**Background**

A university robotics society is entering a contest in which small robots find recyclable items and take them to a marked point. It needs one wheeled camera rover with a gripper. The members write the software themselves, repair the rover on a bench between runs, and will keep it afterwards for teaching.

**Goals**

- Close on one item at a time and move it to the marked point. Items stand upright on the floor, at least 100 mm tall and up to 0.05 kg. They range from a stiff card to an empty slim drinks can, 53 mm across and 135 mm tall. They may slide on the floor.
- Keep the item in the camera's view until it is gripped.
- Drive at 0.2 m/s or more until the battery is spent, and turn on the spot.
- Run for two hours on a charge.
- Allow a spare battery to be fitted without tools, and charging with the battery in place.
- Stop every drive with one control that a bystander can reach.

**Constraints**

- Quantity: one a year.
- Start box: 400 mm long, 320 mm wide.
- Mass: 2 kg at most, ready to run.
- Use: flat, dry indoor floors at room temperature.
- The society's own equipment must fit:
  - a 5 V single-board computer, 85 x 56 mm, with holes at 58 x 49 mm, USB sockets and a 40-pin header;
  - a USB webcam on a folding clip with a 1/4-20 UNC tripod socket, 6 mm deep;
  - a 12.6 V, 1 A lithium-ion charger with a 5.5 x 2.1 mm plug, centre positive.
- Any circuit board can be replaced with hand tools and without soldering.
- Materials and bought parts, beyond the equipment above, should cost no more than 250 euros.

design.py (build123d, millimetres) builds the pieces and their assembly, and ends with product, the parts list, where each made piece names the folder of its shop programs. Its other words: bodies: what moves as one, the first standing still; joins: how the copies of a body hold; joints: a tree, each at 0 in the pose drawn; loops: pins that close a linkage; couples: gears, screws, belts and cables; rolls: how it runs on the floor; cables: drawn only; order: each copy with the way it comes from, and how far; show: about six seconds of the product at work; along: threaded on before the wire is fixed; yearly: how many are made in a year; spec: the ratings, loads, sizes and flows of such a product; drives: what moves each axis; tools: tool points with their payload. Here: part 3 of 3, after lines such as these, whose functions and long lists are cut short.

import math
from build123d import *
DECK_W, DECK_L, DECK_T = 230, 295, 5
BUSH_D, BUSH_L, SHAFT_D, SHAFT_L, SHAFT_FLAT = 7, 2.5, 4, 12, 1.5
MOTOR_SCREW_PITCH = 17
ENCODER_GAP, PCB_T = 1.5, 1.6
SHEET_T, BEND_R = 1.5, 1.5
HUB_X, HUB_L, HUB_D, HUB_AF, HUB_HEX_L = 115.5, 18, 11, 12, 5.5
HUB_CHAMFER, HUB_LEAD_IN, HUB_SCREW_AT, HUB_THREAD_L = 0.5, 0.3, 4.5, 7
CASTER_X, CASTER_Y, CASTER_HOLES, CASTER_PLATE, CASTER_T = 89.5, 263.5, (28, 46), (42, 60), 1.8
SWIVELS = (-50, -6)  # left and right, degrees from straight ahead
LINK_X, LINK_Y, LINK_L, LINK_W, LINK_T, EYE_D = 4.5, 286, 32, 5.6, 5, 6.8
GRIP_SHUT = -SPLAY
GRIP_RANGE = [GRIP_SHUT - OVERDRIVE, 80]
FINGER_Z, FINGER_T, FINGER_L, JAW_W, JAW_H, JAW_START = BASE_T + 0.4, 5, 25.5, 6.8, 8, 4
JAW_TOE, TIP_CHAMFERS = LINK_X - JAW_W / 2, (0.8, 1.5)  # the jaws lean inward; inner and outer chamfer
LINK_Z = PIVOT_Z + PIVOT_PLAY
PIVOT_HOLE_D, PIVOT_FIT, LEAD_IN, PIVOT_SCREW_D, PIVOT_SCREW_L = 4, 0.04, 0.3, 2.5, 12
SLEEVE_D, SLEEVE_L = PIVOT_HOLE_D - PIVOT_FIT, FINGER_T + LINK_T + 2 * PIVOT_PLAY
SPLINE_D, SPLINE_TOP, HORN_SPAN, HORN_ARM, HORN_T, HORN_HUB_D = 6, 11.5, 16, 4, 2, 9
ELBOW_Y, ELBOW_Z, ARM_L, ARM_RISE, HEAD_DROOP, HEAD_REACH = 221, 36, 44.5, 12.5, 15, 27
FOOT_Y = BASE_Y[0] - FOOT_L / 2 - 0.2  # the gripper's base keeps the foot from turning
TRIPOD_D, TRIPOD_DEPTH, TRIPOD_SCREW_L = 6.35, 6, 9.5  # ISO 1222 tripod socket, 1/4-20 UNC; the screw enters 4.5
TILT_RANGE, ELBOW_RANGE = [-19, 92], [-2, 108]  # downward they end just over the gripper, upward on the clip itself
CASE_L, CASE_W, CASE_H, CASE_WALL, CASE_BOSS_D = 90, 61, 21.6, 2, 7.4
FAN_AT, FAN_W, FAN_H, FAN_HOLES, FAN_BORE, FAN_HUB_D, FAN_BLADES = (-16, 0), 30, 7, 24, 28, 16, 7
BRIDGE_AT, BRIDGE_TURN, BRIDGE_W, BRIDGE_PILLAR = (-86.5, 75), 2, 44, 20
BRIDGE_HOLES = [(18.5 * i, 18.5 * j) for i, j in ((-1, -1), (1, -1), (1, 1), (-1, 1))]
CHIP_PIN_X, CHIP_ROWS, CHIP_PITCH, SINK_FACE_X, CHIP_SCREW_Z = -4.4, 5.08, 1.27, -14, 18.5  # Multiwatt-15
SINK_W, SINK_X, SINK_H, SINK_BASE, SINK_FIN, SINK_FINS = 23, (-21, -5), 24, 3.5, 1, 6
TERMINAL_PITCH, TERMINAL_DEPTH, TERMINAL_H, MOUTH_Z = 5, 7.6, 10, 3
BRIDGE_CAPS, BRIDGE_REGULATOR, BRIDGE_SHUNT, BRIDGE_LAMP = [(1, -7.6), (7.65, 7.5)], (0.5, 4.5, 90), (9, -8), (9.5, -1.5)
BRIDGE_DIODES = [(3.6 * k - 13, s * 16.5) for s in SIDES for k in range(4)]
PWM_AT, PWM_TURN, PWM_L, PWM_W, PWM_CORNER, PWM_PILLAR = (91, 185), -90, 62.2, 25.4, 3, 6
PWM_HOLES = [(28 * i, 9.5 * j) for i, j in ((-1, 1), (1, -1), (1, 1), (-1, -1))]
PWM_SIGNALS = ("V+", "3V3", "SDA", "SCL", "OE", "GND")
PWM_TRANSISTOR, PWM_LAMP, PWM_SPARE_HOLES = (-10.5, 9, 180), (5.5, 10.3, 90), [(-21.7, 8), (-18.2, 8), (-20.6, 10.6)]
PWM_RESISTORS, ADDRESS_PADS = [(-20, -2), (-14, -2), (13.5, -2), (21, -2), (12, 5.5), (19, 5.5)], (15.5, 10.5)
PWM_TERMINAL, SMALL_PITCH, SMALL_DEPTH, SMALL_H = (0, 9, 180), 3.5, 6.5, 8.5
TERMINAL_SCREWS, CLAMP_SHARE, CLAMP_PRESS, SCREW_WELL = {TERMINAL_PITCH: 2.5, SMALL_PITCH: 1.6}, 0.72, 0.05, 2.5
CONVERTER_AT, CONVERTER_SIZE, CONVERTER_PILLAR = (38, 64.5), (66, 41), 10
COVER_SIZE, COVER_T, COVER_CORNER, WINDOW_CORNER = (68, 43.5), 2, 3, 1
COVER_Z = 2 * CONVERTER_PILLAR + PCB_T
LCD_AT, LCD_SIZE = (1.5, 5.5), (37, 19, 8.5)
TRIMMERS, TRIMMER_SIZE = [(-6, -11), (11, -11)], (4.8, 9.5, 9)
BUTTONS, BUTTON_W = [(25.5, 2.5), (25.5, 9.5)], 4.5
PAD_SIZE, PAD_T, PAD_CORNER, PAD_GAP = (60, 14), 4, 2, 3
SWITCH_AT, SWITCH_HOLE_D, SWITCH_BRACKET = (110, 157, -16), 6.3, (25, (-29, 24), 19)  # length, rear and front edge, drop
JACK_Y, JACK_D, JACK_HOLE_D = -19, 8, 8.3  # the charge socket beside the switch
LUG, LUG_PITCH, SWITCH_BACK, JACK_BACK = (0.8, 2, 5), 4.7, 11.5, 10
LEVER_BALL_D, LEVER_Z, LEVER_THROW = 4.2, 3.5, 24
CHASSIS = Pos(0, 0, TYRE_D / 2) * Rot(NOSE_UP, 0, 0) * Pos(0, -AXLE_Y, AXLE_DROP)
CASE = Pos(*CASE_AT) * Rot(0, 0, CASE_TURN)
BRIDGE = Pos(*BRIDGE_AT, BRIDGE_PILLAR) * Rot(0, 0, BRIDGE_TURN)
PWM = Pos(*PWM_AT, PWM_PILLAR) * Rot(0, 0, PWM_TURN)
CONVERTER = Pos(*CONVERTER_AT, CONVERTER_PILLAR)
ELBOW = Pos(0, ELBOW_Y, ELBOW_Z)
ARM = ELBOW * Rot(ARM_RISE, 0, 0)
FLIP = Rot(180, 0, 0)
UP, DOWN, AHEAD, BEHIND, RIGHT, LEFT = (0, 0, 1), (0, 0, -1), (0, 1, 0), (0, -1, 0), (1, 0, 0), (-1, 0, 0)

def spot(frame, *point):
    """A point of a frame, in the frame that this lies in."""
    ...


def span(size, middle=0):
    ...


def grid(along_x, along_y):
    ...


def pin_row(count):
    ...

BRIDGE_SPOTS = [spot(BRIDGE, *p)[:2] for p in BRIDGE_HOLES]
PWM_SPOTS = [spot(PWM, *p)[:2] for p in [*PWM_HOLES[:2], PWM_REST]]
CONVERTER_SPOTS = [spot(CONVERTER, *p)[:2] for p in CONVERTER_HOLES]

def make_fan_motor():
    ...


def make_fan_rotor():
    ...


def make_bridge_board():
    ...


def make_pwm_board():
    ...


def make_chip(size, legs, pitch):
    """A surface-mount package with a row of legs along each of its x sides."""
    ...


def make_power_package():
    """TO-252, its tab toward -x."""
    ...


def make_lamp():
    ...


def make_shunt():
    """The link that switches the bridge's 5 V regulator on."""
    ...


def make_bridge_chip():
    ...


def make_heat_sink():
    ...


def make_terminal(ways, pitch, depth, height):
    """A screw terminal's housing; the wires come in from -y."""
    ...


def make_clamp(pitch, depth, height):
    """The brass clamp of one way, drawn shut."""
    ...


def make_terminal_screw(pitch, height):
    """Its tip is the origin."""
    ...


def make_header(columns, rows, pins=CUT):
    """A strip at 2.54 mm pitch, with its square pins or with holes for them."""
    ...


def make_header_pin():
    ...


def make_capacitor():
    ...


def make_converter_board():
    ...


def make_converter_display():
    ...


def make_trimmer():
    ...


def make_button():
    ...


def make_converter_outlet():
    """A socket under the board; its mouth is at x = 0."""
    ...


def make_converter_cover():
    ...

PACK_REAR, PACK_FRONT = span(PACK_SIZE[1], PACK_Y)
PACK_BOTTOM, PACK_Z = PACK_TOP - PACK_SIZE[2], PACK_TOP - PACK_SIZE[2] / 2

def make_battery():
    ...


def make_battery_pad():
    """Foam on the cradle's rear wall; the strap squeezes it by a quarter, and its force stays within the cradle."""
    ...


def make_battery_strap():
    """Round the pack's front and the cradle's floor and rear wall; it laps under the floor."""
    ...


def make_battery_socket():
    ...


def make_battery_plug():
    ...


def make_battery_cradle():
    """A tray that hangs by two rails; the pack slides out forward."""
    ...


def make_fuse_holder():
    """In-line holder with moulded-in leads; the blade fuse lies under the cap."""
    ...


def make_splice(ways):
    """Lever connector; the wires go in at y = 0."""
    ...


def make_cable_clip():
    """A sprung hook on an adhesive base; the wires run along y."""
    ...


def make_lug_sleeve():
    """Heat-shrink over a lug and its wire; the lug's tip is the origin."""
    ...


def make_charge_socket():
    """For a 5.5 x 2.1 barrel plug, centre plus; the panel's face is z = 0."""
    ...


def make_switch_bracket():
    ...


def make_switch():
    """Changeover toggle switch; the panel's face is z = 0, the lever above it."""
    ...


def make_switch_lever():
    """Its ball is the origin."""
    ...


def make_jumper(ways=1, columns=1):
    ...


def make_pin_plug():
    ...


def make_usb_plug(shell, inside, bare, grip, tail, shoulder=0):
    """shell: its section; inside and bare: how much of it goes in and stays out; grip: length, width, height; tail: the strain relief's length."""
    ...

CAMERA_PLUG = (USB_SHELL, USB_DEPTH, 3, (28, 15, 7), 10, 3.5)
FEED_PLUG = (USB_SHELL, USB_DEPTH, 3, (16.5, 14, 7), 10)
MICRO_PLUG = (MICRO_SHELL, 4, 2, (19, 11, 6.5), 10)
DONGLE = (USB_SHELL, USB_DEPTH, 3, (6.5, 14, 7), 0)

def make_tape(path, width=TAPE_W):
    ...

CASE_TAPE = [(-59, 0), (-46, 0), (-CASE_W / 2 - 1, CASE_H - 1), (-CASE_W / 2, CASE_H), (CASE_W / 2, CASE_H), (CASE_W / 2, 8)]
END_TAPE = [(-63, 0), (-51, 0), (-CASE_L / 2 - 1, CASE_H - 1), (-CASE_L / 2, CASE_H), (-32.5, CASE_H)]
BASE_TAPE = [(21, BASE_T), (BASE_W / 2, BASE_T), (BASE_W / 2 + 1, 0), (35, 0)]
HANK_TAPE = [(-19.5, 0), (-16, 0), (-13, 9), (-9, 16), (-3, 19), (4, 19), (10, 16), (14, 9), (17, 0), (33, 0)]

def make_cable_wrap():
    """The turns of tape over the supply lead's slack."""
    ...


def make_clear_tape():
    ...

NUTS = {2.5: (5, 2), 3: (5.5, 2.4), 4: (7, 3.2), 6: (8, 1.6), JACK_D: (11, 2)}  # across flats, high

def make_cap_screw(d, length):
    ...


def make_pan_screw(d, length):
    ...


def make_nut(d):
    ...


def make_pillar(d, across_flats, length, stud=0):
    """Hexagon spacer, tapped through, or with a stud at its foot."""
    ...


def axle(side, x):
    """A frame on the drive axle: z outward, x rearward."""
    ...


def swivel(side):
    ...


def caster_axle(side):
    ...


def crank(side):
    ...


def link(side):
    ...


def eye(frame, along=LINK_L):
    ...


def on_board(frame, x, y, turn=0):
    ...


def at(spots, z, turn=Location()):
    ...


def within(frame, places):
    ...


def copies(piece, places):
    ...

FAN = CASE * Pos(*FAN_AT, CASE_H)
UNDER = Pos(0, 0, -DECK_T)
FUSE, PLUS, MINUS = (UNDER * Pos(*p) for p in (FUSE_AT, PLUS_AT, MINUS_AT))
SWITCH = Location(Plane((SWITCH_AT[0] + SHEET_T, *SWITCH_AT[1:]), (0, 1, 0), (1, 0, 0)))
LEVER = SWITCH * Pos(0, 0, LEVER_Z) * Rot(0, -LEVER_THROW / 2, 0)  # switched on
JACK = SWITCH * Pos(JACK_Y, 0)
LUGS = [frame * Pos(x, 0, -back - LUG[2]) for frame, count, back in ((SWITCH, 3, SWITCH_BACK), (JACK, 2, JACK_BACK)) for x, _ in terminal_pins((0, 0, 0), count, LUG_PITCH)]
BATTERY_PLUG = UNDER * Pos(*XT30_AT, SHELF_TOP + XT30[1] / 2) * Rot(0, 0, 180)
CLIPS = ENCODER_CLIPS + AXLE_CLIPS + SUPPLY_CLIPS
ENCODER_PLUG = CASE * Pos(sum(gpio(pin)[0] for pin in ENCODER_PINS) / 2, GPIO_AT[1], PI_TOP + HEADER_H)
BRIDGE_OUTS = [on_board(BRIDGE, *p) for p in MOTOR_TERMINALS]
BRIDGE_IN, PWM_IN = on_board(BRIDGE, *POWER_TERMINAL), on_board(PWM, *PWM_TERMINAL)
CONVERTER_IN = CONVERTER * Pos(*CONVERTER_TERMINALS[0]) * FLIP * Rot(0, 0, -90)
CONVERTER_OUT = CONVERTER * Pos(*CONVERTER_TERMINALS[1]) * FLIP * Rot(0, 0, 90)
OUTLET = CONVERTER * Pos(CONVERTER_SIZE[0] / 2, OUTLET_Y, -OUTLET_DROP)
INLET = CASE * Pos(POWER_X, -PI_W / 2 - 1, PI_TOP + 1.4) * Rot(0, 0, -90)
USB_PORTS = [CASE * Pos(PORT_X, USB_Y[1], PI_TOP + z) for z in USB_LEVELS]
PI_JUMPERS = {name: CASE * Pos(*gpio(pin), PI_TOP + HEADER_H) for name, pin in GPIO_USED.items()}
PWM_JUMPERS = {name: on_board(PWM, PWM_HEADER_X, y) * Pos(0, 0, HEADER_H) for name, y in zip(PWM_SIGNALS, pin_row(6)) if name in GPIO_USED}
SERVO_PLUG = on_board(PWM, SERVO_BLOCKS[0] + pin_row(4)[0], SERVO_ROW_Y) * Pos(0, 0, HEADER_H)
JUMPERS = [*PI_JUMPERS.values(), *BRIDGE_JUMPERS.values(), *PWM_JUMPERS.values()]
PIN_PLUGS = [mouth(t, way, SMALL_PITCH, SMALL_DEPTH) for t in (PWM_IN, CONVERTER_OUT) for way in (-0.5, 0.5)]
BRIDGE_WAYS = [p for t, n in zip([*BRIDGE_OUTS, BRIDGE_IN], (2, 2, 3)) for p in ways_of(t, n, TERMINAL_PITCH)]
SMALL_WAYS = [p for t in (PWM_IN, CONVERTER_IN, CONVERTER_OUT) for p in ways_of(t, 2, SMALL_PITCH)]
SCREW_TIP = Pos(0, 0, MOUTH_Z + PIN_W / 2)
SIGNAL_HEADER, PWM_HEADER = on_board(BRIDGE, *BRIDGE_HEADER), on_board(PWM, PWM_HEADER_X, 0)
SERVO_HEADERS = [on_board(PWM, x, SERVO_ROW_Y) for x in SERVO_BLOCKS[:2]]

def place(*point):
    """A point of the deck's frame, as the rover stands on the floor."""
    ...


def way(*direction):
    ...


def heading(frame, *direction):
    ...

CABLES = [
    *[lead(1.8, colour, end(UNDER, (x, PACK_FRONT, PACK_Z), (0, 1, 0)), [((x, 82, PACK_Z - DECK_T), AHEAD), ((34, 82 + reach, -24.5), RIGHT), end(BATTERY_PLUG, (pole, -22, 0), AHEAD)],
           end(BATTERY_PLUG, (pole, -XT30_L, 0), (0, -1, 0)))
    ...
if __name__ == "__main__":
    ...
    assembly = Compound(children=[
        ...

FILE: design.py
        CHASSIS * FAN * make_fan_motor(),  # Fan motor-1
        CHASSIS * FAN * make_fan_rotor(),  # Fan rotor-1
        *copies(make_pan_screw(2.5, 12), within(FAN, at(grid(FAN_HOLES, FAN_HOLES), FAN_H))),  # Fan screw
        *copies(make_nut(2.5), within(FAN, at(grid(FAN_HOLES, FAN_HOLES), -CASE_WALL, FLIP))),  # Fan nut
        *copies(make_pillar(3, 4.7, BRIDGE_PILLAR), at(BRIDGE_SPOTS[:3], 0)),  # Brass pillar
        CHASSIS * BRIDGE * make_bridge_board(),  # Bridge board-1
        CHASSIS * on_board(BRIDGE, 0, 0) * make_bridge_chip(),  # Bridge chip-1
        CHASSIS * on_board(BRIDGE, 0, 0) * make_heat_sink(),  # Heat sink-1
        CHASSIS * on_board(BRIDGE, SINK_FACE_X + 1.6, 0) * Pos(0, 0, CHIP_SCREW_Z) * Rot(0, 90, 0) * make_pan_screw(3, 5),  # Chip screw-1
        *copies(make_terminal(2, TERMINAL_PITCH, TERMINAL_DEPTH, TERMINAL_H), BRIDGE_OUTS),  # Motor terminal
        CHASSIS * BRIDGE_IN * make_terminal(3, TERMINAL_PITCH, TERMINAL_DEPTH, TERMINAL_H),  # Power terminal-1
        *copies(make_clamp(TERMINAL_PITCH, TERMINAL_DEPTH, TERMINAL_H), BRIDGE_WAYS),  # Terminal clamp
        *copies(make_clamp(SMALL_PITCH, SMALL_DEPTH, SMALL_H), SMALL_WAYS[:2]),  # PWM clamp
        *copies(make_clamp(SMALL_PITCH, SMALL_DEPTH, SMALL_H), SMALL_WAYS[2:]),  # Converter clamp
        *copies(make_terminal_screw(TERMINAL_PITCH, TERMINAL_H), [p * SCREW_TIP for p in BRIDGE_WAYS]),  # Terminal screw
        *copies(make_terminal_screw(SMALL_PITCH, SMALL_H), [p * SCREW_TIP for p in SMALL_WAYS]),  # Small terminal screw
        *copies(make_capacitor(), [on_board(BRIDGE, *p) for p in BRIDGE_CAPS]),  # Capacitor
        *copies(make_pan_screw(3, 6), within(BRIDGE, at(BRIDGE_HOLES[:3], PCB_T))),  # Bridge screw
        *copies(make_chip((4.3, 2.6, 2.1), 1, 2.8), [on_board(BRIDGE, *p, 90) for p in BRIDGE_DIODES]),  # Bridge diode
        CHASSIS * on_board(BRIDGE, *BRIDGE_REGULATOR) * make_power_package(),  # Bridge regulator-1
        CHASSIS * on_board(BRIDGE, *BRIDGE_SHUNT) * make_shunt(),  # Bridge shunt-1
        CHASSIS * on_board(BRIDGE, *BRIDGE_LAMP) * make_lamp(),  # Bridge lamp-1
        CHASSIS * SIGNAL_HEADER * make_header(1, 6),  # Signal header-1
        *copies(make_header_pin(), [SIGNAL_HEADER * Pos(0, y) for y in pin_row(6)]),  # Signal pin
        *copies(make_pillar(2, 4, PWM_PILLAR), at(PWM_SPOTS[:2], 0)),  # PWM pillar
        CHASSIS * Pos(*PWM_SPOTS[2]) * make_pillar(2, 4, PWM_PILLAR),  # PWM rest-1
        CHASSIS * PWM * make_pwm_board(),  # PWM board-1
        CHASSIS * on_board(PWM, 0, 0) * make_chip((4.4, 9.7, 1.1), 14, 0.65),  # PWM chip-1
        CHASSIS * on_board(PWM, *PWM_TRANSISTOR) * make_power_package(),  # PWM transistor-1
        *copies(make_chip((1.4, 3.2, 0.6), 4, 0.8), [on_board(PWM, *p, 90) for p in PWM_RESISTORS]),  # PWM resistors
        CHASSIS * on_board(PWM, *PWM_LAMP) * make_lamp(),  # PWM lamp-1
        CHASSIS * PWM_HEADER * make_header(1, 6),  # PWM header-1
        *copies(make_header_pin(), [PWM_HEADER * Pos(0, y) for y in pin_row(6)]),  # PWM pin
        *copies(make_header(4, 3), SERVO_HEADERS),  # Servo header
        *copies(make_header_pin(), [header * Pos(x, y) for header in SERVO_HEADERS for x in pin_row(4) for y in pin_row(3)]),  # Servo pin
        CHASSIS * PWM_IN * make_terminal(2, SMALL_PITCH, SMALL_DEPTH, SMALL_H),  # PWM terminal-1
        *copies(make_cap_screw(2, 4), within(PWM, at(PWM_HOLES[:2], PCB_T))),  # PWM screw
        *copies(make_cap_screw(2, 8), at(PWM_SPOTS, -DECK_T, FLIP)),  # PWM foot screw
        *copies(make_pillar(3, 5.5, CONVERTER_PILLAR), at(CONVERTER_SPOTS, 0)),  # Nylon pillar
        CHASSIS * CONVERTER * make_converter_board(),  # Converter board-1
        CHASSIS * on_board(CONVERTER, *LCD_AT) * make_converter_display(),  # Converter display-1
        *copies(make_trimmer(), [on_board(CONVERTER, *p) for p in TRIMMERS]),  # Converter trimmer
        *copies(make_button(), [on_board(CONVERTER, *p) for p in BUTTONS]),  # Converter button
        CHASSIS * OUTLET * make_converter_outlet(),  # Converter outlet-1
        *copies(make_terminal(2, SMALL_PITCH, SMALL_DEPTH, SMALL_H), [CONVERTER_IN, CONVERTER_OUT]),  # Converter terminal
        *copies(make_pillar(3, 5.5, CONVERTER_PILLAR, 6), at(CONVERTER_SPOTS, CONVERTER_PILLAR + PCB_T)),  # Cover pillar
        CHASSIS * Pos(*CONVERTER_AT, COVER_Z) * make_converter_cover(),  # Converter cover-1
        *copies(make_pan_screw(3, 8), at(CONVERTER_SPOTS, COVER_Z + COVER_T)),  # Cover screw
        CHASSIS * UNDER * make_battery_cradle(),  # Battery cradle-1
        CHASSIS * UNDER * make_battery(),  # Battery-1
        CHASSIS * UNDER * Pos(0, PACK_REAR - PAD_GAP, PACK_Z) * Rot(-90, 0, 0) * make_battery_pad(),  # Battery pad-1
        CHASSIS * UNDER * make_battery_strap(),  # Battery strap-1
        CHASSIS * BATTERY_PLUG * make_battery_socket(),  # Battery socket-1
        CHASSIS * BATTERY_PLUG * make_battery_plug(),  # Battery plug-1
        CHASSIS * FUSE * make_fuse_holder(),  # Fuse holder-1
        CHASSIS * PLUS * make_splice(3),  # Plus connector-1
        CHASSIS * MINUS * make_splice(5),  # Minus connector-1
        *copies(make_cable_clip(), [UNDER * Pos(x, y) * Rot(0, 0, turn) for x, y, turn in CLIPS]),  # Cable clip
        CHASSIS * Pos(*SWITCH_AT[:2], -DECK_T) * make_switch_bracket(),  # Switch bracket-1
        CHASSIS * SWITCH * make_switch(),  # Main switch-1
        CHASSIS * LEVER * make_switch_lever(),  # Switch lever-1
        CHASSIS * SWITCH * make_nut(6),  # Switch nut-1
        CHASSIS * JACK * make_charge_socket(),  # Charge socket-1
        CHASSIS * JACK * Pos(0, 0, -SHEET_T) * FLIP * make_nut(JACK_D),  # Socket nut-1
        *copies(make_lug_sleeve(), LUGS),  # Lug sleeve
        *copies(make_jumper(), JUMPERS),  # Jumper plug
        CHASSIS * SERVO_PLUG * make_jumper(3),  # Servo plug-1
        CHASSIS * ENCODER_PLUG * make_jumper(2, 5),  # Encoder plug-1
        *copies(make_pin_plug(), PIN_PLUGS),  # Pin plug
        CHASSIS * USB_PORTS[0] * make_usb_plug(*CAMERA_PLUG),  # Camera plug-1
        CHASSIS * USB_PORTS[1] * make_usb_plug(*DONGLE),  # Wireless dongle-1
        CHASSIS * OUTLET * make_usb_plug(*FEED_PLUG),  # Feed plug-1
        CHASSIS * INLET * make_usb_plug(*MICRO_PLUG),  # Micro plug-1
        CHASSIS * CASE * Pos(21.5, 0) * make_tape(CASE_TAPE),  # Case tape-1
        CHASSIS * CASE * Pos(0, -5) * Rot(0, 0, -90) * make_tape(END_TAPE),  # End tape-1
        CHASSIS * Pos(55, 250) * Rot(0, 0, -90) * make_tape(HANK_TAPE, 16),  # Hank tape-1
        CHASSIS * Pos(0, 246) * Rot(0, 0, -90) * make_tape(BASE_TAPE, 30),  # Base tape-1
        CHASSIS * make_cable_wrap(),  # Cable wrap-1
        CHASSIS * make_clear_tape(),  # Clear tape-1
    ])


def some(name, *numbers):
    return [f"{name}-{n}" for n in numbers]


def first(name, count):
    return some(name, *range(1, count + 1))


def put(names, direction, travel):
    return {"put": [names] if isinstance(names, str) else names, "from": way(*direction), "travel": travel}

def group(name, steps, direction, travel):
    return [{"group": name, "steps": steps}, put("@" + name, direction, travel)]


def made(name, material, finish):
    return {name: {"folder": name.lower().replace(" ", "_"), "material": material, "finish": finish}}


def unit(title, parts):
    """The parts of one bought unit: name, finish, grams."""
    return {name: {"bought": title, "finish": finish, "grams": grams} for name, finish, grams in parts}


def thread(d, pitch, start, stop, male=False):
    return {"male": male, "d": d, "pitch": pitch, "from": list(start), "to": list(stop)}


def hinge(name, on, moves, frame, axis=(0, 0, 1), **more):
    return {"name": name, "type": "hinge", "on": on, "moves": moves, "at": place(*spot(frame, 0, 0, 0)), "axis": way(*heading(frame, *axis)), **more}


def casters(degrees):
    """Both swivels at an angle from straight ahead."""
    return {f"{hand} swivel": degrees - drawn for hand, drawn in zip(("left", "right"), SWIVELS)}


HANDS = [(1, -1, "left"), (2, 1, "right")]
BLUE, TEAL = "#2f8fe0 plastic", "#14505c plastic"
BLACK, STEEL = "black plastic", "zinc steel"
TAPE = {"bought": "PVC insulating tape 19 mm", "material": "PVC", "finish": "#26262a plastic", "flexible": True}

PIECES = {
    **made("Deck", "MDF", "#a47a55 plastic"),
    **made("Motor bracket", "steel DC01", "black paint"),
    **made("Switch bracket", "steel DC01", "black paint"),
    **made("Hub", "brass C360", "brass"),
    **made("Pivot sleeve", "brass C360", "brass"),
    **made("Rim", "PA12", "#0b3572 paint"),
    **{k: v for name in ("Gripper base", "Drive crank", "Geared crank", "Link", "Left finger", "Right finger") for k, v in made(name, "PLA", BLUE).items()},
    **made("Case base", "PETG", TEAL),
    **made("Case lid", "PETG", TEAL),
    **made("Battery cradle", "PETG", BLACK),
    **made("Battery pad", "foam", "dark grey plastic"),
    **made("Converter cover", "acrylic", "clear"),
    **unit("gear motor 25 mm 12 V 4 W, 46:1 spur gearbox, 130 rpm, 0.3 A rated, 1.3 A stall, with Hall encoder",
           [("Gear motor", STEEL, 88), ("Motor shaft", "steel", 1.8), ("Encoder", "dark green plastic", 4), ("Motor plug", "white plastic", 1)]),
    **unit("swivel castor 42 mm, plate 42 x 60, 20 kg", [("Caster plate", STEEL, 40), ("Caster fork", STEEL, 36), ("Caster wheel", "#1c3f94 plastic", 22)]),
    **unit("standard servo 40 x 20, 5 V, 0.54 N m, 180 degrees of travel, with cross horn", [("Servo", BLACK, 40), ("Servo output", "white plastic", 3)]),
    **unit("USB webcam 5 V 1 W on a folding clip with torque hinges",
           [("Webcam leg", BLACK, 12), ("Webcam arm", BLACK, 14), ("Webcam shell", BLACK, 14), ("Webcam face", "#1a1a1e plastic", 7), ("Webcam board", "green plastic", 7), ("Webcam lens", "#0c0c14 plastic", 4)]),
    **unit("Raspberry Pi 2 model B single-board computer 5 V 3 W, with memory card",
           [("Computer board", "#1f7a3a plastic", 22), ("Computer USB", "nickel", 5), ("Computer LAN", "nickel", 5), ("Computer HDMI", "nickel", 1.5), ("Computer inlet", "nickel", 0.3), ("Computer header", BLACK, 3)]),
    **unit("brushless fan motor with impeller, 30 x 30 x 7, 5 V 1 W", [("Fan frame", BLACK, 3), ("Fan motor", "white plastic", 2), ("Fan rotor", BLACK, 2)]),
    **unit("step-down converter module 6-32 V to 5 V 3 A with LCD and USB outlet",
           [("Converter board", "#33333c plastic", 26), ("Converter display", "#2a48ff plastic", 8), ("Converter trimmer", "#1f4fa8 plastic", 1), ("Converter button", "red plastic", 0.4),
            ("Converter outlet", "nickel", 2), ("Converter terminal", "#2456c8 plastic", 0.3), ("Converter clamp", "nickel", 0.35)]),
    **unit("lithium-ion battery pack 3S1P of 18650 cells, 11.1 V 2600 mAh 5 A, with built-in protection and balancing board and thermistor", [("Battery", "#3060a8 plastic", 150)]),
    **unit("XT30 socket on the pack's leads", [("Battery socket", "yellow plastic", 1)]),
    **unit("XT30 plug", [("Battery plug", "yellow plastic", 1)]),
    **unit("in-line mini blade fuse holder with 5 A fuse", [("Fuse holder", BLACK, 6)]),
    **unit("lever terminal connector, 3 ways, 32 A", [("Plus connector", "grey plastic", 2.5)]),
    **unit("lever terminal connector, 5 ways, 32 A", [("Minus connector", "grey plastic", 4)]),
    **unit("self-adhesive nylon cable clip 11 x 11", [("Cable clip", BLACK, 0.3)]),
    **unit("DC panel jack 5.5 x 2.1, 24 V 3 A", [("Charge socket", BLACK, 2)]),
    **unit("panel nut M8 x 1", [("Socket nut", "nickel", 0.8)]),
    **unit("changeover toggle switch 28 V 6 A", [("Main switch", BLACK, 4.5), ("Switch lever", BLACK, 0.5)]),
    **unit("panel nut M6 x 0.75", [("Switch nut", "nickel", 0.3)]),
    **unit("L298N dual H-bridge motor driver module, 5-35 V, 2 A a channel, with heat sink",
           [("Bridge board", "#c8301e plastic", 6), ("Bridge chip", BLACK, 5), ("Heat sink", "black paint", 8), ("Chip screw", STEEL, 0.6), ("Motor terminal", "#3a5fd0 plastic", 0.5),
            ("Power terminal", "#3a5fd0 plastic", 0.7), ("Terminal clamp", "nickel", 0.6), ("Capacitor", "aluminium", 0.4), ("Bridge diode", BLACK, 0.06), ("Bridge regulator", BLACK, 0.3),
            ("Bridge shunt", BLACK, 0.2), ("Bridge lamp", "red plastic", 0.01), ("Signal header", BLACK, 0.12), ("Signal pin", "gold", 0.03)]),
    **unit("PCA9685 16-channel PWM driver module, 3.3 to 5 V",
           [("PWM board", "#1b3a6b plastic", 4.8), ("PWM chip", BLACK, 0.1), ("PWM transistor", BLACK, 0.3), ("PWM resistors", BLACK, 0.01), ("PWM lamp", "green plastic", 0.01),
            ("PWM terminal", BLACK, 0.3), ("PWM clamp", "nickel", 0.35), ("PWM header", BLACK, 0.12), ("PWM pin", "gold", 0.03), ("Servo header", BLACK, 0.25), ("Servo pin", "gold", 0.03)]),
    **unit("slotted terminal screw M2.5", [("Terminal screw", "nickel", 0.25)]),
    **unit("slotted terminal screw M1.6", [("Small terminal screw", "nickel", 0.08)]),
    **unit("jumper plug, 2 x 5 ways, 2.54 mm", [("Encoder plug", BLACK, 1.2)]),
    **unit("jumper plug, 1 way, 2.54 mm", [("Jumper plug", BLACK, 0.15)]),
    **unit("servo plug, 3 ways, 2.54 mm", [("Servo plug", BLACK, 0.4)]),
    **unit("jumper plug with pin, 2.54 mm", [("Pin plug", BLACK, 0.2)]),
    **unit("USB A plug of the webcam's lead", [("Camera plug", BLACK, 6)]),
    **unit("USB A plug of the supply lead", [("Feed plug", BLACK, 5)]),
    **unit("USB micro-B plug of the supply lead", [("Micro plug", BLACK, 3)]),
    **unit("USB wireless dongle", [("Wireless dongle", "#14301e plastic", 2)]),
    **unit("brass spacer M3 x 20, female both ends", [("Brass pillar", "brass", 2.2)]),
    **unit("nylon spacer M2 x 6, female both ends", [("PWM pillar", BLACK, 0.1), ("PWM rest", BLACK, 0.1)]),  # nylon, since a bare 5 V pad lies beside one
    **unit("nylon spacer M3 x 10, female both ends", [("Nylon pillar", "white plastic", 0.25)]),
    **unit("nylon spacer M3 x 10, male and female", [("Cover pillar", "white plastic", 0.3)]),
    **unit("hexalobular socket pan head screw ISO 14583 M2.5 x 12", [("Pivot screw", "blackened steel", 0.65)]),
    **unit("tripod screw 1/4-20 UNC x 3/8", [("Tripod screw", STEEL, 4.5)]),
    "Tyre": {"bought": "model car tyre 65 x 26", "material": "rubber", "finish": "black rubber", "grams": 19},
    "Battery strap": {"bought": "hook-and-loop strap 16 x 210", "material": "fabric", "finish": BLACK, "flexible": True, "grams": 2},
    "Lug sleeve": {"bought": "adhesive-lined heat-shrink sleeve 3.2", "material": "PVC", "finish": BLACK},
    "Tyre foam": {"bought": "foam insert for a 65 mm tyre", "material": "foam", "finish": "dark grey plastic", "grams": 1},
    **{name: dict(TAPE) for name in ("Case tape", "End tape", "Hank tape", "Base tape", "Motor tape", "Cable wrap")},
    "Clear tape": {"bought": "clear adhesive tape", "material": "PET", "finish": "clear", "flexible": True},
    **{name: {"bought": size, "finish": finish} for name, size, finish in [
        ("Deck screw", "ISO4762 M4x12", "blackened steel"), ("Caster screw", "ISO4762 M4x14", "blackened steel"),
        ("Deck nut", "ISO10511 M4", "blackened steel"), ("Washer", "ISO7089 M4", "blackened steel"),
        ("Motor screw", "ISO7045 M3x6", STEEL), ("Wheel screw", "ISO7045 M4x8", STEEL), ("Set screw", "ISO4026 M3x4", "blackened steel"),
        ("Horn screw", "ISO4762 M3x8", "blackened steel"), ("Short bolt", "ISO7045 M3x12", "blackened steel"), ("Long bolt", "ISO7045 M3x16", "blackened steel"),
        ("Pillar screw", "ISO7045 M3x10", STEEL), ("Nut", "ISO10511 M3", "blackened steel"), ("Insert", "INSERT M2.5x4", "brass"),
        ("Computer screw", "ISO7045 M2.5x5", STEEL), ("Lid screw", "ISO4762 M2.5x20", "blackened steel"), ("Fan screw", "ISO7045 M2.5x12", STEEL),
        ("Fan nut", "ISO4032 M2.5", STEEL), ("Bridge screw", "ISO7045 M3x6", "brass"),
        ("PWM screw", "ISO4762 M2x4", "blackened steel"), ("PWM foot screw", "ISO4762 M2x8", "blackened steel"), ("Cover screw", "ISO7045 M3x8", STEEL)]},
}
THREADS = {
    "Gear motor": [thread(3, 0.5, (x, 0, 0), (x, 0, -6)) for x in span(MOTOR_SCREW_PITCH)],
    "Hub": [thread(4, 0.7, (0, 0, HUB_L), (0, 0, HUB_L - HUB_THREAD_L)), thread(3, 0.5, (HUB_D / 2, 0, HUB_SCREW_AT), (SHAFT_D / 2, 0, HUB_SCREW_AT))],
    "Servo output": [thread(3, 0.5, (0, 0, LINK_Z + HORN_T), (0, 0, SPLINE_TOP - 7))],
    "Webcam leg": [thread(TRIPOD_D, 1.27, (0, FOOT_Y - ELBOW_Y, -ELBOW_Z), (0, FOOT_Y - ELBOW_Y, TRIPOD_DEPTH - ELBOW_Z))],
    "Tripod screw": [thread(TRIPOD_D, 1.27, (0, 0, 0), (0, 0, -TRIPOD_SCREW_L), True)],
    "Pivot sleeve": [thread(PIVOT_SCREW_D, 0.45, (0, 0, SLEEVE_L), (0, 0, 0))],
    "Pivot screw": [thread(PIVOT_SCREW_D, 0.45, (0, 0, 0), (0, 0, -PIVOT_SCREW_L), True)],
    "Chip screw": [thread(3, 0.5, (0, 0, 0), (0, 0, -5), True)],
    "Heat sink": [thread(3, 0.5, (SINK_FACE_X, 0, CHIP_SCREW_Z), (SINK_FACE_X - SINK_BASE, 0, CHIP_SCREW_Z))],
    "Brass pillar": [thread(3, 0.5, (0, 0, 0), (0, 0, BRIDGE_PILLAR))],
    **{name: [thread(2, 0.4, (0, 0, 0), (0, 0, PWM_PILLAR))] for name in ("PWM pillar", "PWM rest")},
    "Nylon pillar": [thread(3, 0.5, (0, 0, 0), (0, 0, CONVERTER_PILLAR))],
    "Cover pillar": [thread(3, 0.5, (0, 0, CONVERTER_PILLAR), (0, 0, 3)), thread(3, 0.5, (0, 0, 0), (0, 0, -6), True)],
    "Terminal clamp": [thread(2.5, 0.45, (0, 0, TERMINAL_H - SCREW_WELL), (0, 0, MOUTH_Z))],
    **{name: [thread(1.6, 0.35, (0, 0, SMALL_H - SCREW_WELL), (0, 0, MOUTH_Z))] for name in ("PWM clamp", "Converter clamp")},
    "Terminal screw": [thread(2.5, 0.45, (0, 0, 4.8), (0, 0, 0), True)],
    "Small terminal screw": [thread(1.6, 0.35, (0, 0, 3.3), (0, 0, 0), True)],
    "Charge socket": [thread(JACK_D, 1, (0, 0, 0), (0, 0, -JACK_BACK), True)],
    "Socket nut": [thread(JACK_D, 1, (0, 0, 0), (0, 0, NUTS[JACK_D][1]))],
    "Main switch": [thread(6, 0.75, (0, 0, -SHEET_T), (0, 0, 5), True)],
    "Switch nut": [thread(6, 0.75, (0, 0, 0), (0, 0, NUTS[6][1]))],
}
for name, threads in THREADS.items():
    PIECES[name]["threads"] = threads
for name, material in (("Heat sink", "aluminium 6063-T6"), ("Brass pillar", "brass C360"), ("PWM pillar", "PA6"), ("Cable clip", "PA6"),
                       ("PWM rest", "PA6"), ("Nylon pillar", "PA6"), ("Cover pillar", "PA6")):
    PIECES[name]["material"] = material

CAMERA_HEAD = ["Webcam shell-1", "Webcam face-1", "Webcam board-1", "Webcam lens-1"]
COMPUTER = ["Computer board-1", *first("Computer USB", 2), "Computer LAN-1", "Computer HDMI-1", "Computer inlet-1", "Computer header-1"]
CONVERTER_PARTS = ["Converter board-1", "Converter display-1", *first("Converter trimmer", 2), *first("Converter button", 2), "Converter outlet-1", *first("Converter terminal", 2), *first("Converter clamp", 4)]
BRIDGE_PARTS = ["Bridge board-1", "Bridge chip-1", "Heat sink-1", "Chip screw-1", *first("Motor terminal", 2), "Power terminal-1", *first("Terminal clamp", 7), *first("Capacitor", 2),
                *first("Bridge diode", 8), "Bridge regulator-1", "Bridge shunt-1", "Bridge lamp-1", "Signal header-1", *first("Signal pin", 6)]
PWM_PARTS = ["PWM board-1", "PWM chip-1", "PWM transistor-1", *first("PWM resistors", 6), "PWM lamp-1", "PWM terminal-1", *first("PWM clamp", 2),
             "PWM header-1", *first("PWM pin", 6), *first("Servo header", 2), *first("Servo pin", 24)]
STUCK_ON = ["Fuse holder-1", "Plus connector-1", "Minus connector-1", *first("Cable clip", len(CLIPS))]
CLAMP_SEATS = [*zip(first("Terminal clamp", 7), some("Motor terminal", 1, 1, 2, 2) + ["Power terminal-1"] * 3),
               *zip(first("PWM clamp", 2), ["PWM terminal-1"] * 2), *zip(first("Converter clamp", 4), some("Converter terminal", 1, 1, 2, 2))]
JUMPER_SEATS = ["Computer header-1"] * len(PI_JUMPERS) + first("Signal pin", 6) + some("PWM pin", *[1 + PWM_SIGNALS.index(name) for name in PWM_JUMPERS])
TAPES = ["Case tape-1", "End tape-1", "Hank tape-1", "Cable wrap-1", "Clear tape-1"]
SWAY = [-GRIP_RANGE[1], -GRIP_RANGE[0]]

# Motor, set, wheel, horn and pivot screws go in with medium threadlocker; the pivot screws at 0.25 N m, their sleeves with epoxy.
ORDER = [
    {"put": ["Deck-1"]},
    put(first("Motor bracket", 2), DOWN, 20),
    *[put([f"Caster plate-{n}", f"Caster fork-{n}", f"Caster wheel-{n}"], DOWN, 20) for n, _, _ in HANDS],
    put(first("Washer", 8), UP, 10),
    put(first("Caster screw", 8) + first("Deck screw", 6), UP, 20),
    *[{"put": some("Deck nut", k + 1, k + 5), "path": [way(0, 0, -6.5), way(2 * x, 2 * y, 0)]} for k, (x, y) in enumerate(grid(*CASTER_HOLES))],
    put(some("Deck nut", *range(9, 15)), DOWN, 8),
    *group("switch", [{"put": ["Switch bracket-1"]},
                      {"put": ["Main switch-1", "Switch lever-1"], "path": [way(-6.6, 0, 0), way(*heading(LEVER, 0, 0, -12))]},
                      {"put": ["Switch nut-1"], "path": [way(5.1, 0, 0), way(*heading(LEVER, 0, 0, 12))]},
                      put("Charge socket-1", RIGHT, 20), put("Socket nut-1", LEFT, 20)], DOWN, 20),
    put(some("Short bolt", 7, 8), UP, 15),
    put(some("Nut", 11, 12), DOWN, 8),
    put(first("Brass pillar", 3) + first("Nylon pillar", 4) + first("PWM pillar", 2) + ["PWM rest-1"], UP, 10),
    put(first("Pillar screw", 7) + first("PWM foot screw", 3), DOWN, 15),
    *[step for n, side, hand in HANDS for step in [
        put([f"Gear motor-{n}", f"Motor shaft-{n}", f"Encoder-{n}", f"Motor plug-{n}"], (-side, 0, 0), 20),
        {"put": [f"Motor tape-{n}"], "in_place": "wound"},
        put(some("Motor screw", 2 * n - 1, 2 * n), (side, 0, 0), 15),
        put(f"Hub-{n}", (side, 0, 0), 15),
        put(f"Set screw-{n}", BEHIND, 10),
        *group(f"{hand} wheel", [{"put": [f"Tyre-{n}"]}, put(f"Tyre foam-{n}", (side, 0, 0), 30), put(f"Rim-{n}", (side, 0, 0), 30)], (side, 0, 0), 30),
        put(f"Wheel screw-{n}", (side, 0, 0), 20)]],
    *group("gripper", [{"put": ["Gripper base-1"]}, put(first("Pivot sleeve", 3), DOWN, 20), put(["Servo-1", "Servo output-1"], DOWN, 20), put(first("Short bolt", 4), UP, 15), put(first("Nut", 4), DOWN, 8)], UP, 35),
    put(first("Long bolt", 2), UP, 20),
    put(some("Nut", 7, 8), DOWN, 8),
    # Each jaw is built lying on the bench, then lowered onto horn and sleeves with the timing dots facing.
    *[step for (n, _, hand), crank_name in zip(HANDS, ("Drive crank-1", "Geared crank-1")) for step in group(f"{hand} jaw", [
        {"put": [f"{hand.title()} finger-1"]}, put(some("Pivot sleeve", 2 * n + 2, 2 * n + 3), DOWN, 12), put([crank_name, f"Link-{n}"], UP, 10),
        put(some("Pivot screw", 2 * n + 2, 2 * n + 3), UP, 15)], UP, 15)],
    put(["Horn screw-1", *first("Pivot screw", 3)], UP, 15),
    *group("case base", [{"put": ["Case base-1"]}, put(first("Insert", 8), UP, 10)], UP, 10),
    put(some("Short bolt", 5, 6), UP, 15),
    put(some("Nut", 5, 6), DOWN, 8),
    put(COMPUTER, UP, 15),
    put(first("Computer screw", 4), UP, 20),
    *group("lid", [{"put": ["Case lid-1"]}, put(["Fan frame-1", "Fan motor-1", "Fan rotor-1"], UP, 10), put(first("Fan screw", 4), UP, 15), put(first("Fan nut", 4), DOWN, 20)], UP, 25),
    put(first("Lid screw", 4), UP, 25),
    put(BRIDGE_PARTS, UP, 10),
    put(first("Bridge screw", 3) + first("Terminal screw", 7), UP, 15),
    put(PWM_PARTS, UP, 10),
    put(first("PWM screw", 2), UP, 15),
    put(first("Pin plug", 2), RIGHT, 12),
    put(first("Small terminal screw", 2), UP, 10),
    *group("converter", [{"put": CONVERTER_PARTS}, put(some("Pin plug", 3, 4), RIGHT, 12), put(some("Small terminal screw", 3, 4, 5, 6), DOWN, 10)], UP, 15),
    put(first("Cover pillar", 4), UP, 15),
    put("Converter cover-1", UP, 10),
    put(first("Cover screw", 4), UP, 10),
    put("Base tape-1", UP, 25),
    put(["Webcam leg-1", "Webcam arm-1", *CAMERA_HEAD], UP, 30),
    put("Tripod screw-1", DOWN, 20),
    put(STUCK_ON, DOWN, 10),
    put(first("Lug sleeve", len(LUGS)), LEFT, 8),
    *group("cradle", [{"put": ["Battery cradle-1"]}, put("Battery pad-1", AHEAD, 65), put("Battery plug-1", UP, 10)], DOWN, 30),
    put(some("Long bolt", 3, 4), DOWN, 40),
    put(some("Nut", 9, 10), UP, 12),
    *[put(plug, UP, 20) for plug in ["Encoder plug-1", *first("Jumper plug", len(JUMPERS)), "Servo plug-1"]],
    put("Feed plug-1", RIGHT, 12),
    put(["Camera plug-1", "Wireless dongle-1"], heading(CASE, *RIGHT), 12),
    put("Micro plug-1", heading(CASE, *BEHIND), 8),
    put("Battery-1", AHEAD, 56),
    {"put": ["Battery strap-1"], "in_place": "tied"},
    put("Battery socket-1", AHEAD, 10),
    put(TAPES, UP, 25),
]

product = {
    "name": "Camera rover with gripper",
    "yearly": 1,
    "pieces": PIECES,
    "bodies": {
        "frame": ["Deck-1"],
        **{f"{hand} wheel": [f"{name}-{n}" for name in ("Motor shaft", "Hub", "Set screw", "Rim", "Tyre foam", "Tyre", "Wheel screw")] for n, _, hand in HANDS},
        **{f"{hand} fork": [f"Caster fork-{n}"] for n, _, hand in HANDS},
        **{f"{hand} caster wheel": [f"Caster wheel-{n}"] for n, _, hand in HANDS},
        "left crank": ["Servo output-1", "Drive crank-1", "Horn screw-1"],
        "right crank": ["Geared crank-1"],
        **{f"{hand} link": [f"Link-{n}"] for n, _, hand in HANDS},
        **{f"{hand} finger": [f"{hand.title()} finger-1", *some("Pivot sleeve", 2 * n + 2, 2 * n + 3), *some("Pivot screw", 2 * n + 2, 2 * n + 3)] for n, _, hand in HANDS},
        "camera arm": ["Webcam arm-1"],
        "camera head": CAMERA_HEAD,
        "fan rotor": ["Fan rotor-1"],
        "lever": ["Switch lever-1"],
    },
    "joins": [
        *[[f"Tyre-{n}", f"Rim-{n}", "glue"] for n, _, _ in HANDS],
        *[[insert, "Case base-1", "press"] for insert in first("Insert", 8)],  # knurled and set with heat
        *[[clamp, housing, "press"] for clamp, housing in CLAMP_SEATS],
        *[[f"Pivot sleeve-{n}", seat, "glue"] for n, seat in enumerate(["Gripper base-1"] * 3 + ["Left finger-1"] * 2 + ["Right finger-1"] * 2, 1)],
        # Plugs are held by their sockets' spring contacts and pull out by hand
        *[[plug, seat, "press"] for plug, seat in zip(first("Jumper plug", len(JUMPERS)), JUMPER_SEATS)],
        *[["Servo plug-1", pin, "press"] for pin in first("Servo pin", 3)],
        ["Encoder plug-1", "Computer header-1", "press"], ["Camera plug-1", "Computer USB-2", "press"], ["Wireless dongle-1", "Computer USB-2", "press"],
        ["Feed plug-1", "Converter outlet-1", "press"], ["Micro plug-1", "Computer inlet-1", "press"],
        ["Battery plug-1", "Battery cradle-1", "glue"], ["Battery plug-1", "Battery socket-1", "press"],
        *[[part, "Computer board-1", "solder"] for part in COMPUTER[1:]],
        ["Battery strap-1", "Battery cradle-1", "tie"], ["Battery strap-1", "Battery-1", "tie"],
        # Tapes, pad, clips and sleeves hold by their own adhesive; fuse holder and connectors by mounting tape.
        *[[part, "Deck-1", "glue"] for part in [*TAPES, "Base tape-1", *STUCK_ON]],
        ["Battery pad-1", "Battery cradle-1", "glue"], ["Base tape-1", "Gripper base-1", "glue"],
        *[[f"Motor tape-{n}", f"Gear motor-{n}", "glue"] for n, _, _ in HANDS],
        *[[f"Lug sleeve-{n}", part, "glue"] for n, part in enumerate(["Main switch-1"] * 3 + ["Charge socket-1"] * 2, 1)],
        *[[tape, "Case lid-1", "glue"] for tape in TAPES[:2]],
    ],
    "joints": [
        *[hinge(f"{hand} drive", "frame", f"{hand} wheel", axle(side, HUB_X), (0, 0, -side)) for _, side, hand in HANDS],
        *[hinge(f"{hand} swivel", "frame", f"{hand} fork", swivel(side), holds_by="load") for _, side, hand in HANDS],  # the floor steers them
        *[hinge(f"{hand} caster", f"{hand} fork", f"{hand} caster wheel", caster_axle(side), DOWN) for _, side, hand in HANDS],
        hinge("grip", "frame", "left crank", crank(-1), range=GRIP_RANGE),
        hinge("right crank", "frame", "right crank", crank(1), range=SWAY),
        hinge("left link", "frame", "left link", link(-1), range=GRIP_RANGE),
        hinge("right link", "frame", "right link", link(1), range=SWAY),
        hinge("left finger", "left crank", "left finger", crank(-1) * Pos(0, LINK_L), range=SWAY),
        hinge("right finger", "right crank", "right finger", crank(1) * Pos(0, LINK_L), range=GRIP_RANGE),
        hinge("clip elbow", "frame", "camera arm", ELBOW, RIGHT, range=ELBOW_RANGE, holds_by=["Webcam leg-1", "Webcam arm-1"]),
        hinge("camera tilt", "camera arm", "camera head", ARM * Pos(0, ARM_L), RIGHT, range=TILT_RANGE, holds_by=["Webcam arm-1", "Webcam shell-1"]),
        hinge("fan", "frame", "fan rotor", FAN * Pos(0, 0, FAN_H / 2)),
        hinge("main switch", "frame", "lever", LEVER, AHEAD, range=[0, LEVER_THROW], holds_by=["Main switch-1", "Switch lever-1"]),
    ],
    "couples": [{"follows": "right crank", "drive": "grip", "ratio": -1, "between": ["Geared crank-1", "Drive crank-1"]}],
    "loops": [{"between": [f"{hand} link", f"{hand} finger"], "at": place(*spot(link(side), 0, LINK_L)), "axis": way(*UP)} for _, side, hand in HANDS],
    "drives": [
        # The bridge drops 2 V of the pack's 11.1, so the wheels reach 100 rpm, 0.34 m/s.
        *[{"joint": f"{hand} drive", "by": [f"Gear motor-{n}", f"Motor shaft-{n}"], "rated": 0.1, "peak": 0.35, "speed": 600} for n, _, hand in HANDS],
        {"joint": "grip", "by": ["Servo-1", "Servo output-1"], "rated": 0.18, "peak": 0.54, "speed": 300},
        {"joint": "fan", "by": ["Fan motor-1", "Fan rotor-1"], "rated": 0.0003, "peak": 0.0006, "speed": 48000},
    ],
    "tools": [{"on": "Left finger-1", "at": place(*spot(Pos(*eye(link(-1))), JAW_W / 2 + JAW_TOE, FINGER_L - 2, FINGER_Z + JAW_H / 2)), "payload_kg": 0.05}],
    "rolls": {"along": [0, 1, 0], "wheels": [[f"{hand} {joint}", f"{name}-{n}"] for joint, name in (("drive", "Tyre"), ("caster", "Caster wheel")) for n, _, hand in HANDS]},
    "cables": CABLES,
    "order": ORDER,
    "show": [
        {"move": {"camera tilt": 12, "grip": GRIP_RANGE[1], "roll": 40, "fan": 720, **casters(-180)}, "seconds": 1},
        {"move": {"roll": 220, "fan": 1440}, "seconds": 1.2},
        {"move": {"camera tilt": 0, "grip": GRIP_SHUT, "fan": 2160}, "seconds": 1},
        {"move": {"roll": 180, "fan": 2520, **casters(0)}, "seconds": 0.6},
        {"move": {"roll": 0, "fan": 3240}, "seconds": 1.2},
        {"move": {"grip": 45, "fan": 3600}, "seconds": 0.5},
        {"move": {"grip": 0, "fan": 3960}, "seconds": 0.5},
    ],
    "spec": {"size": [290, 360, None], "grams": 1550, "volts": 11.1, "watts": 12, "run_hours": 2},
}
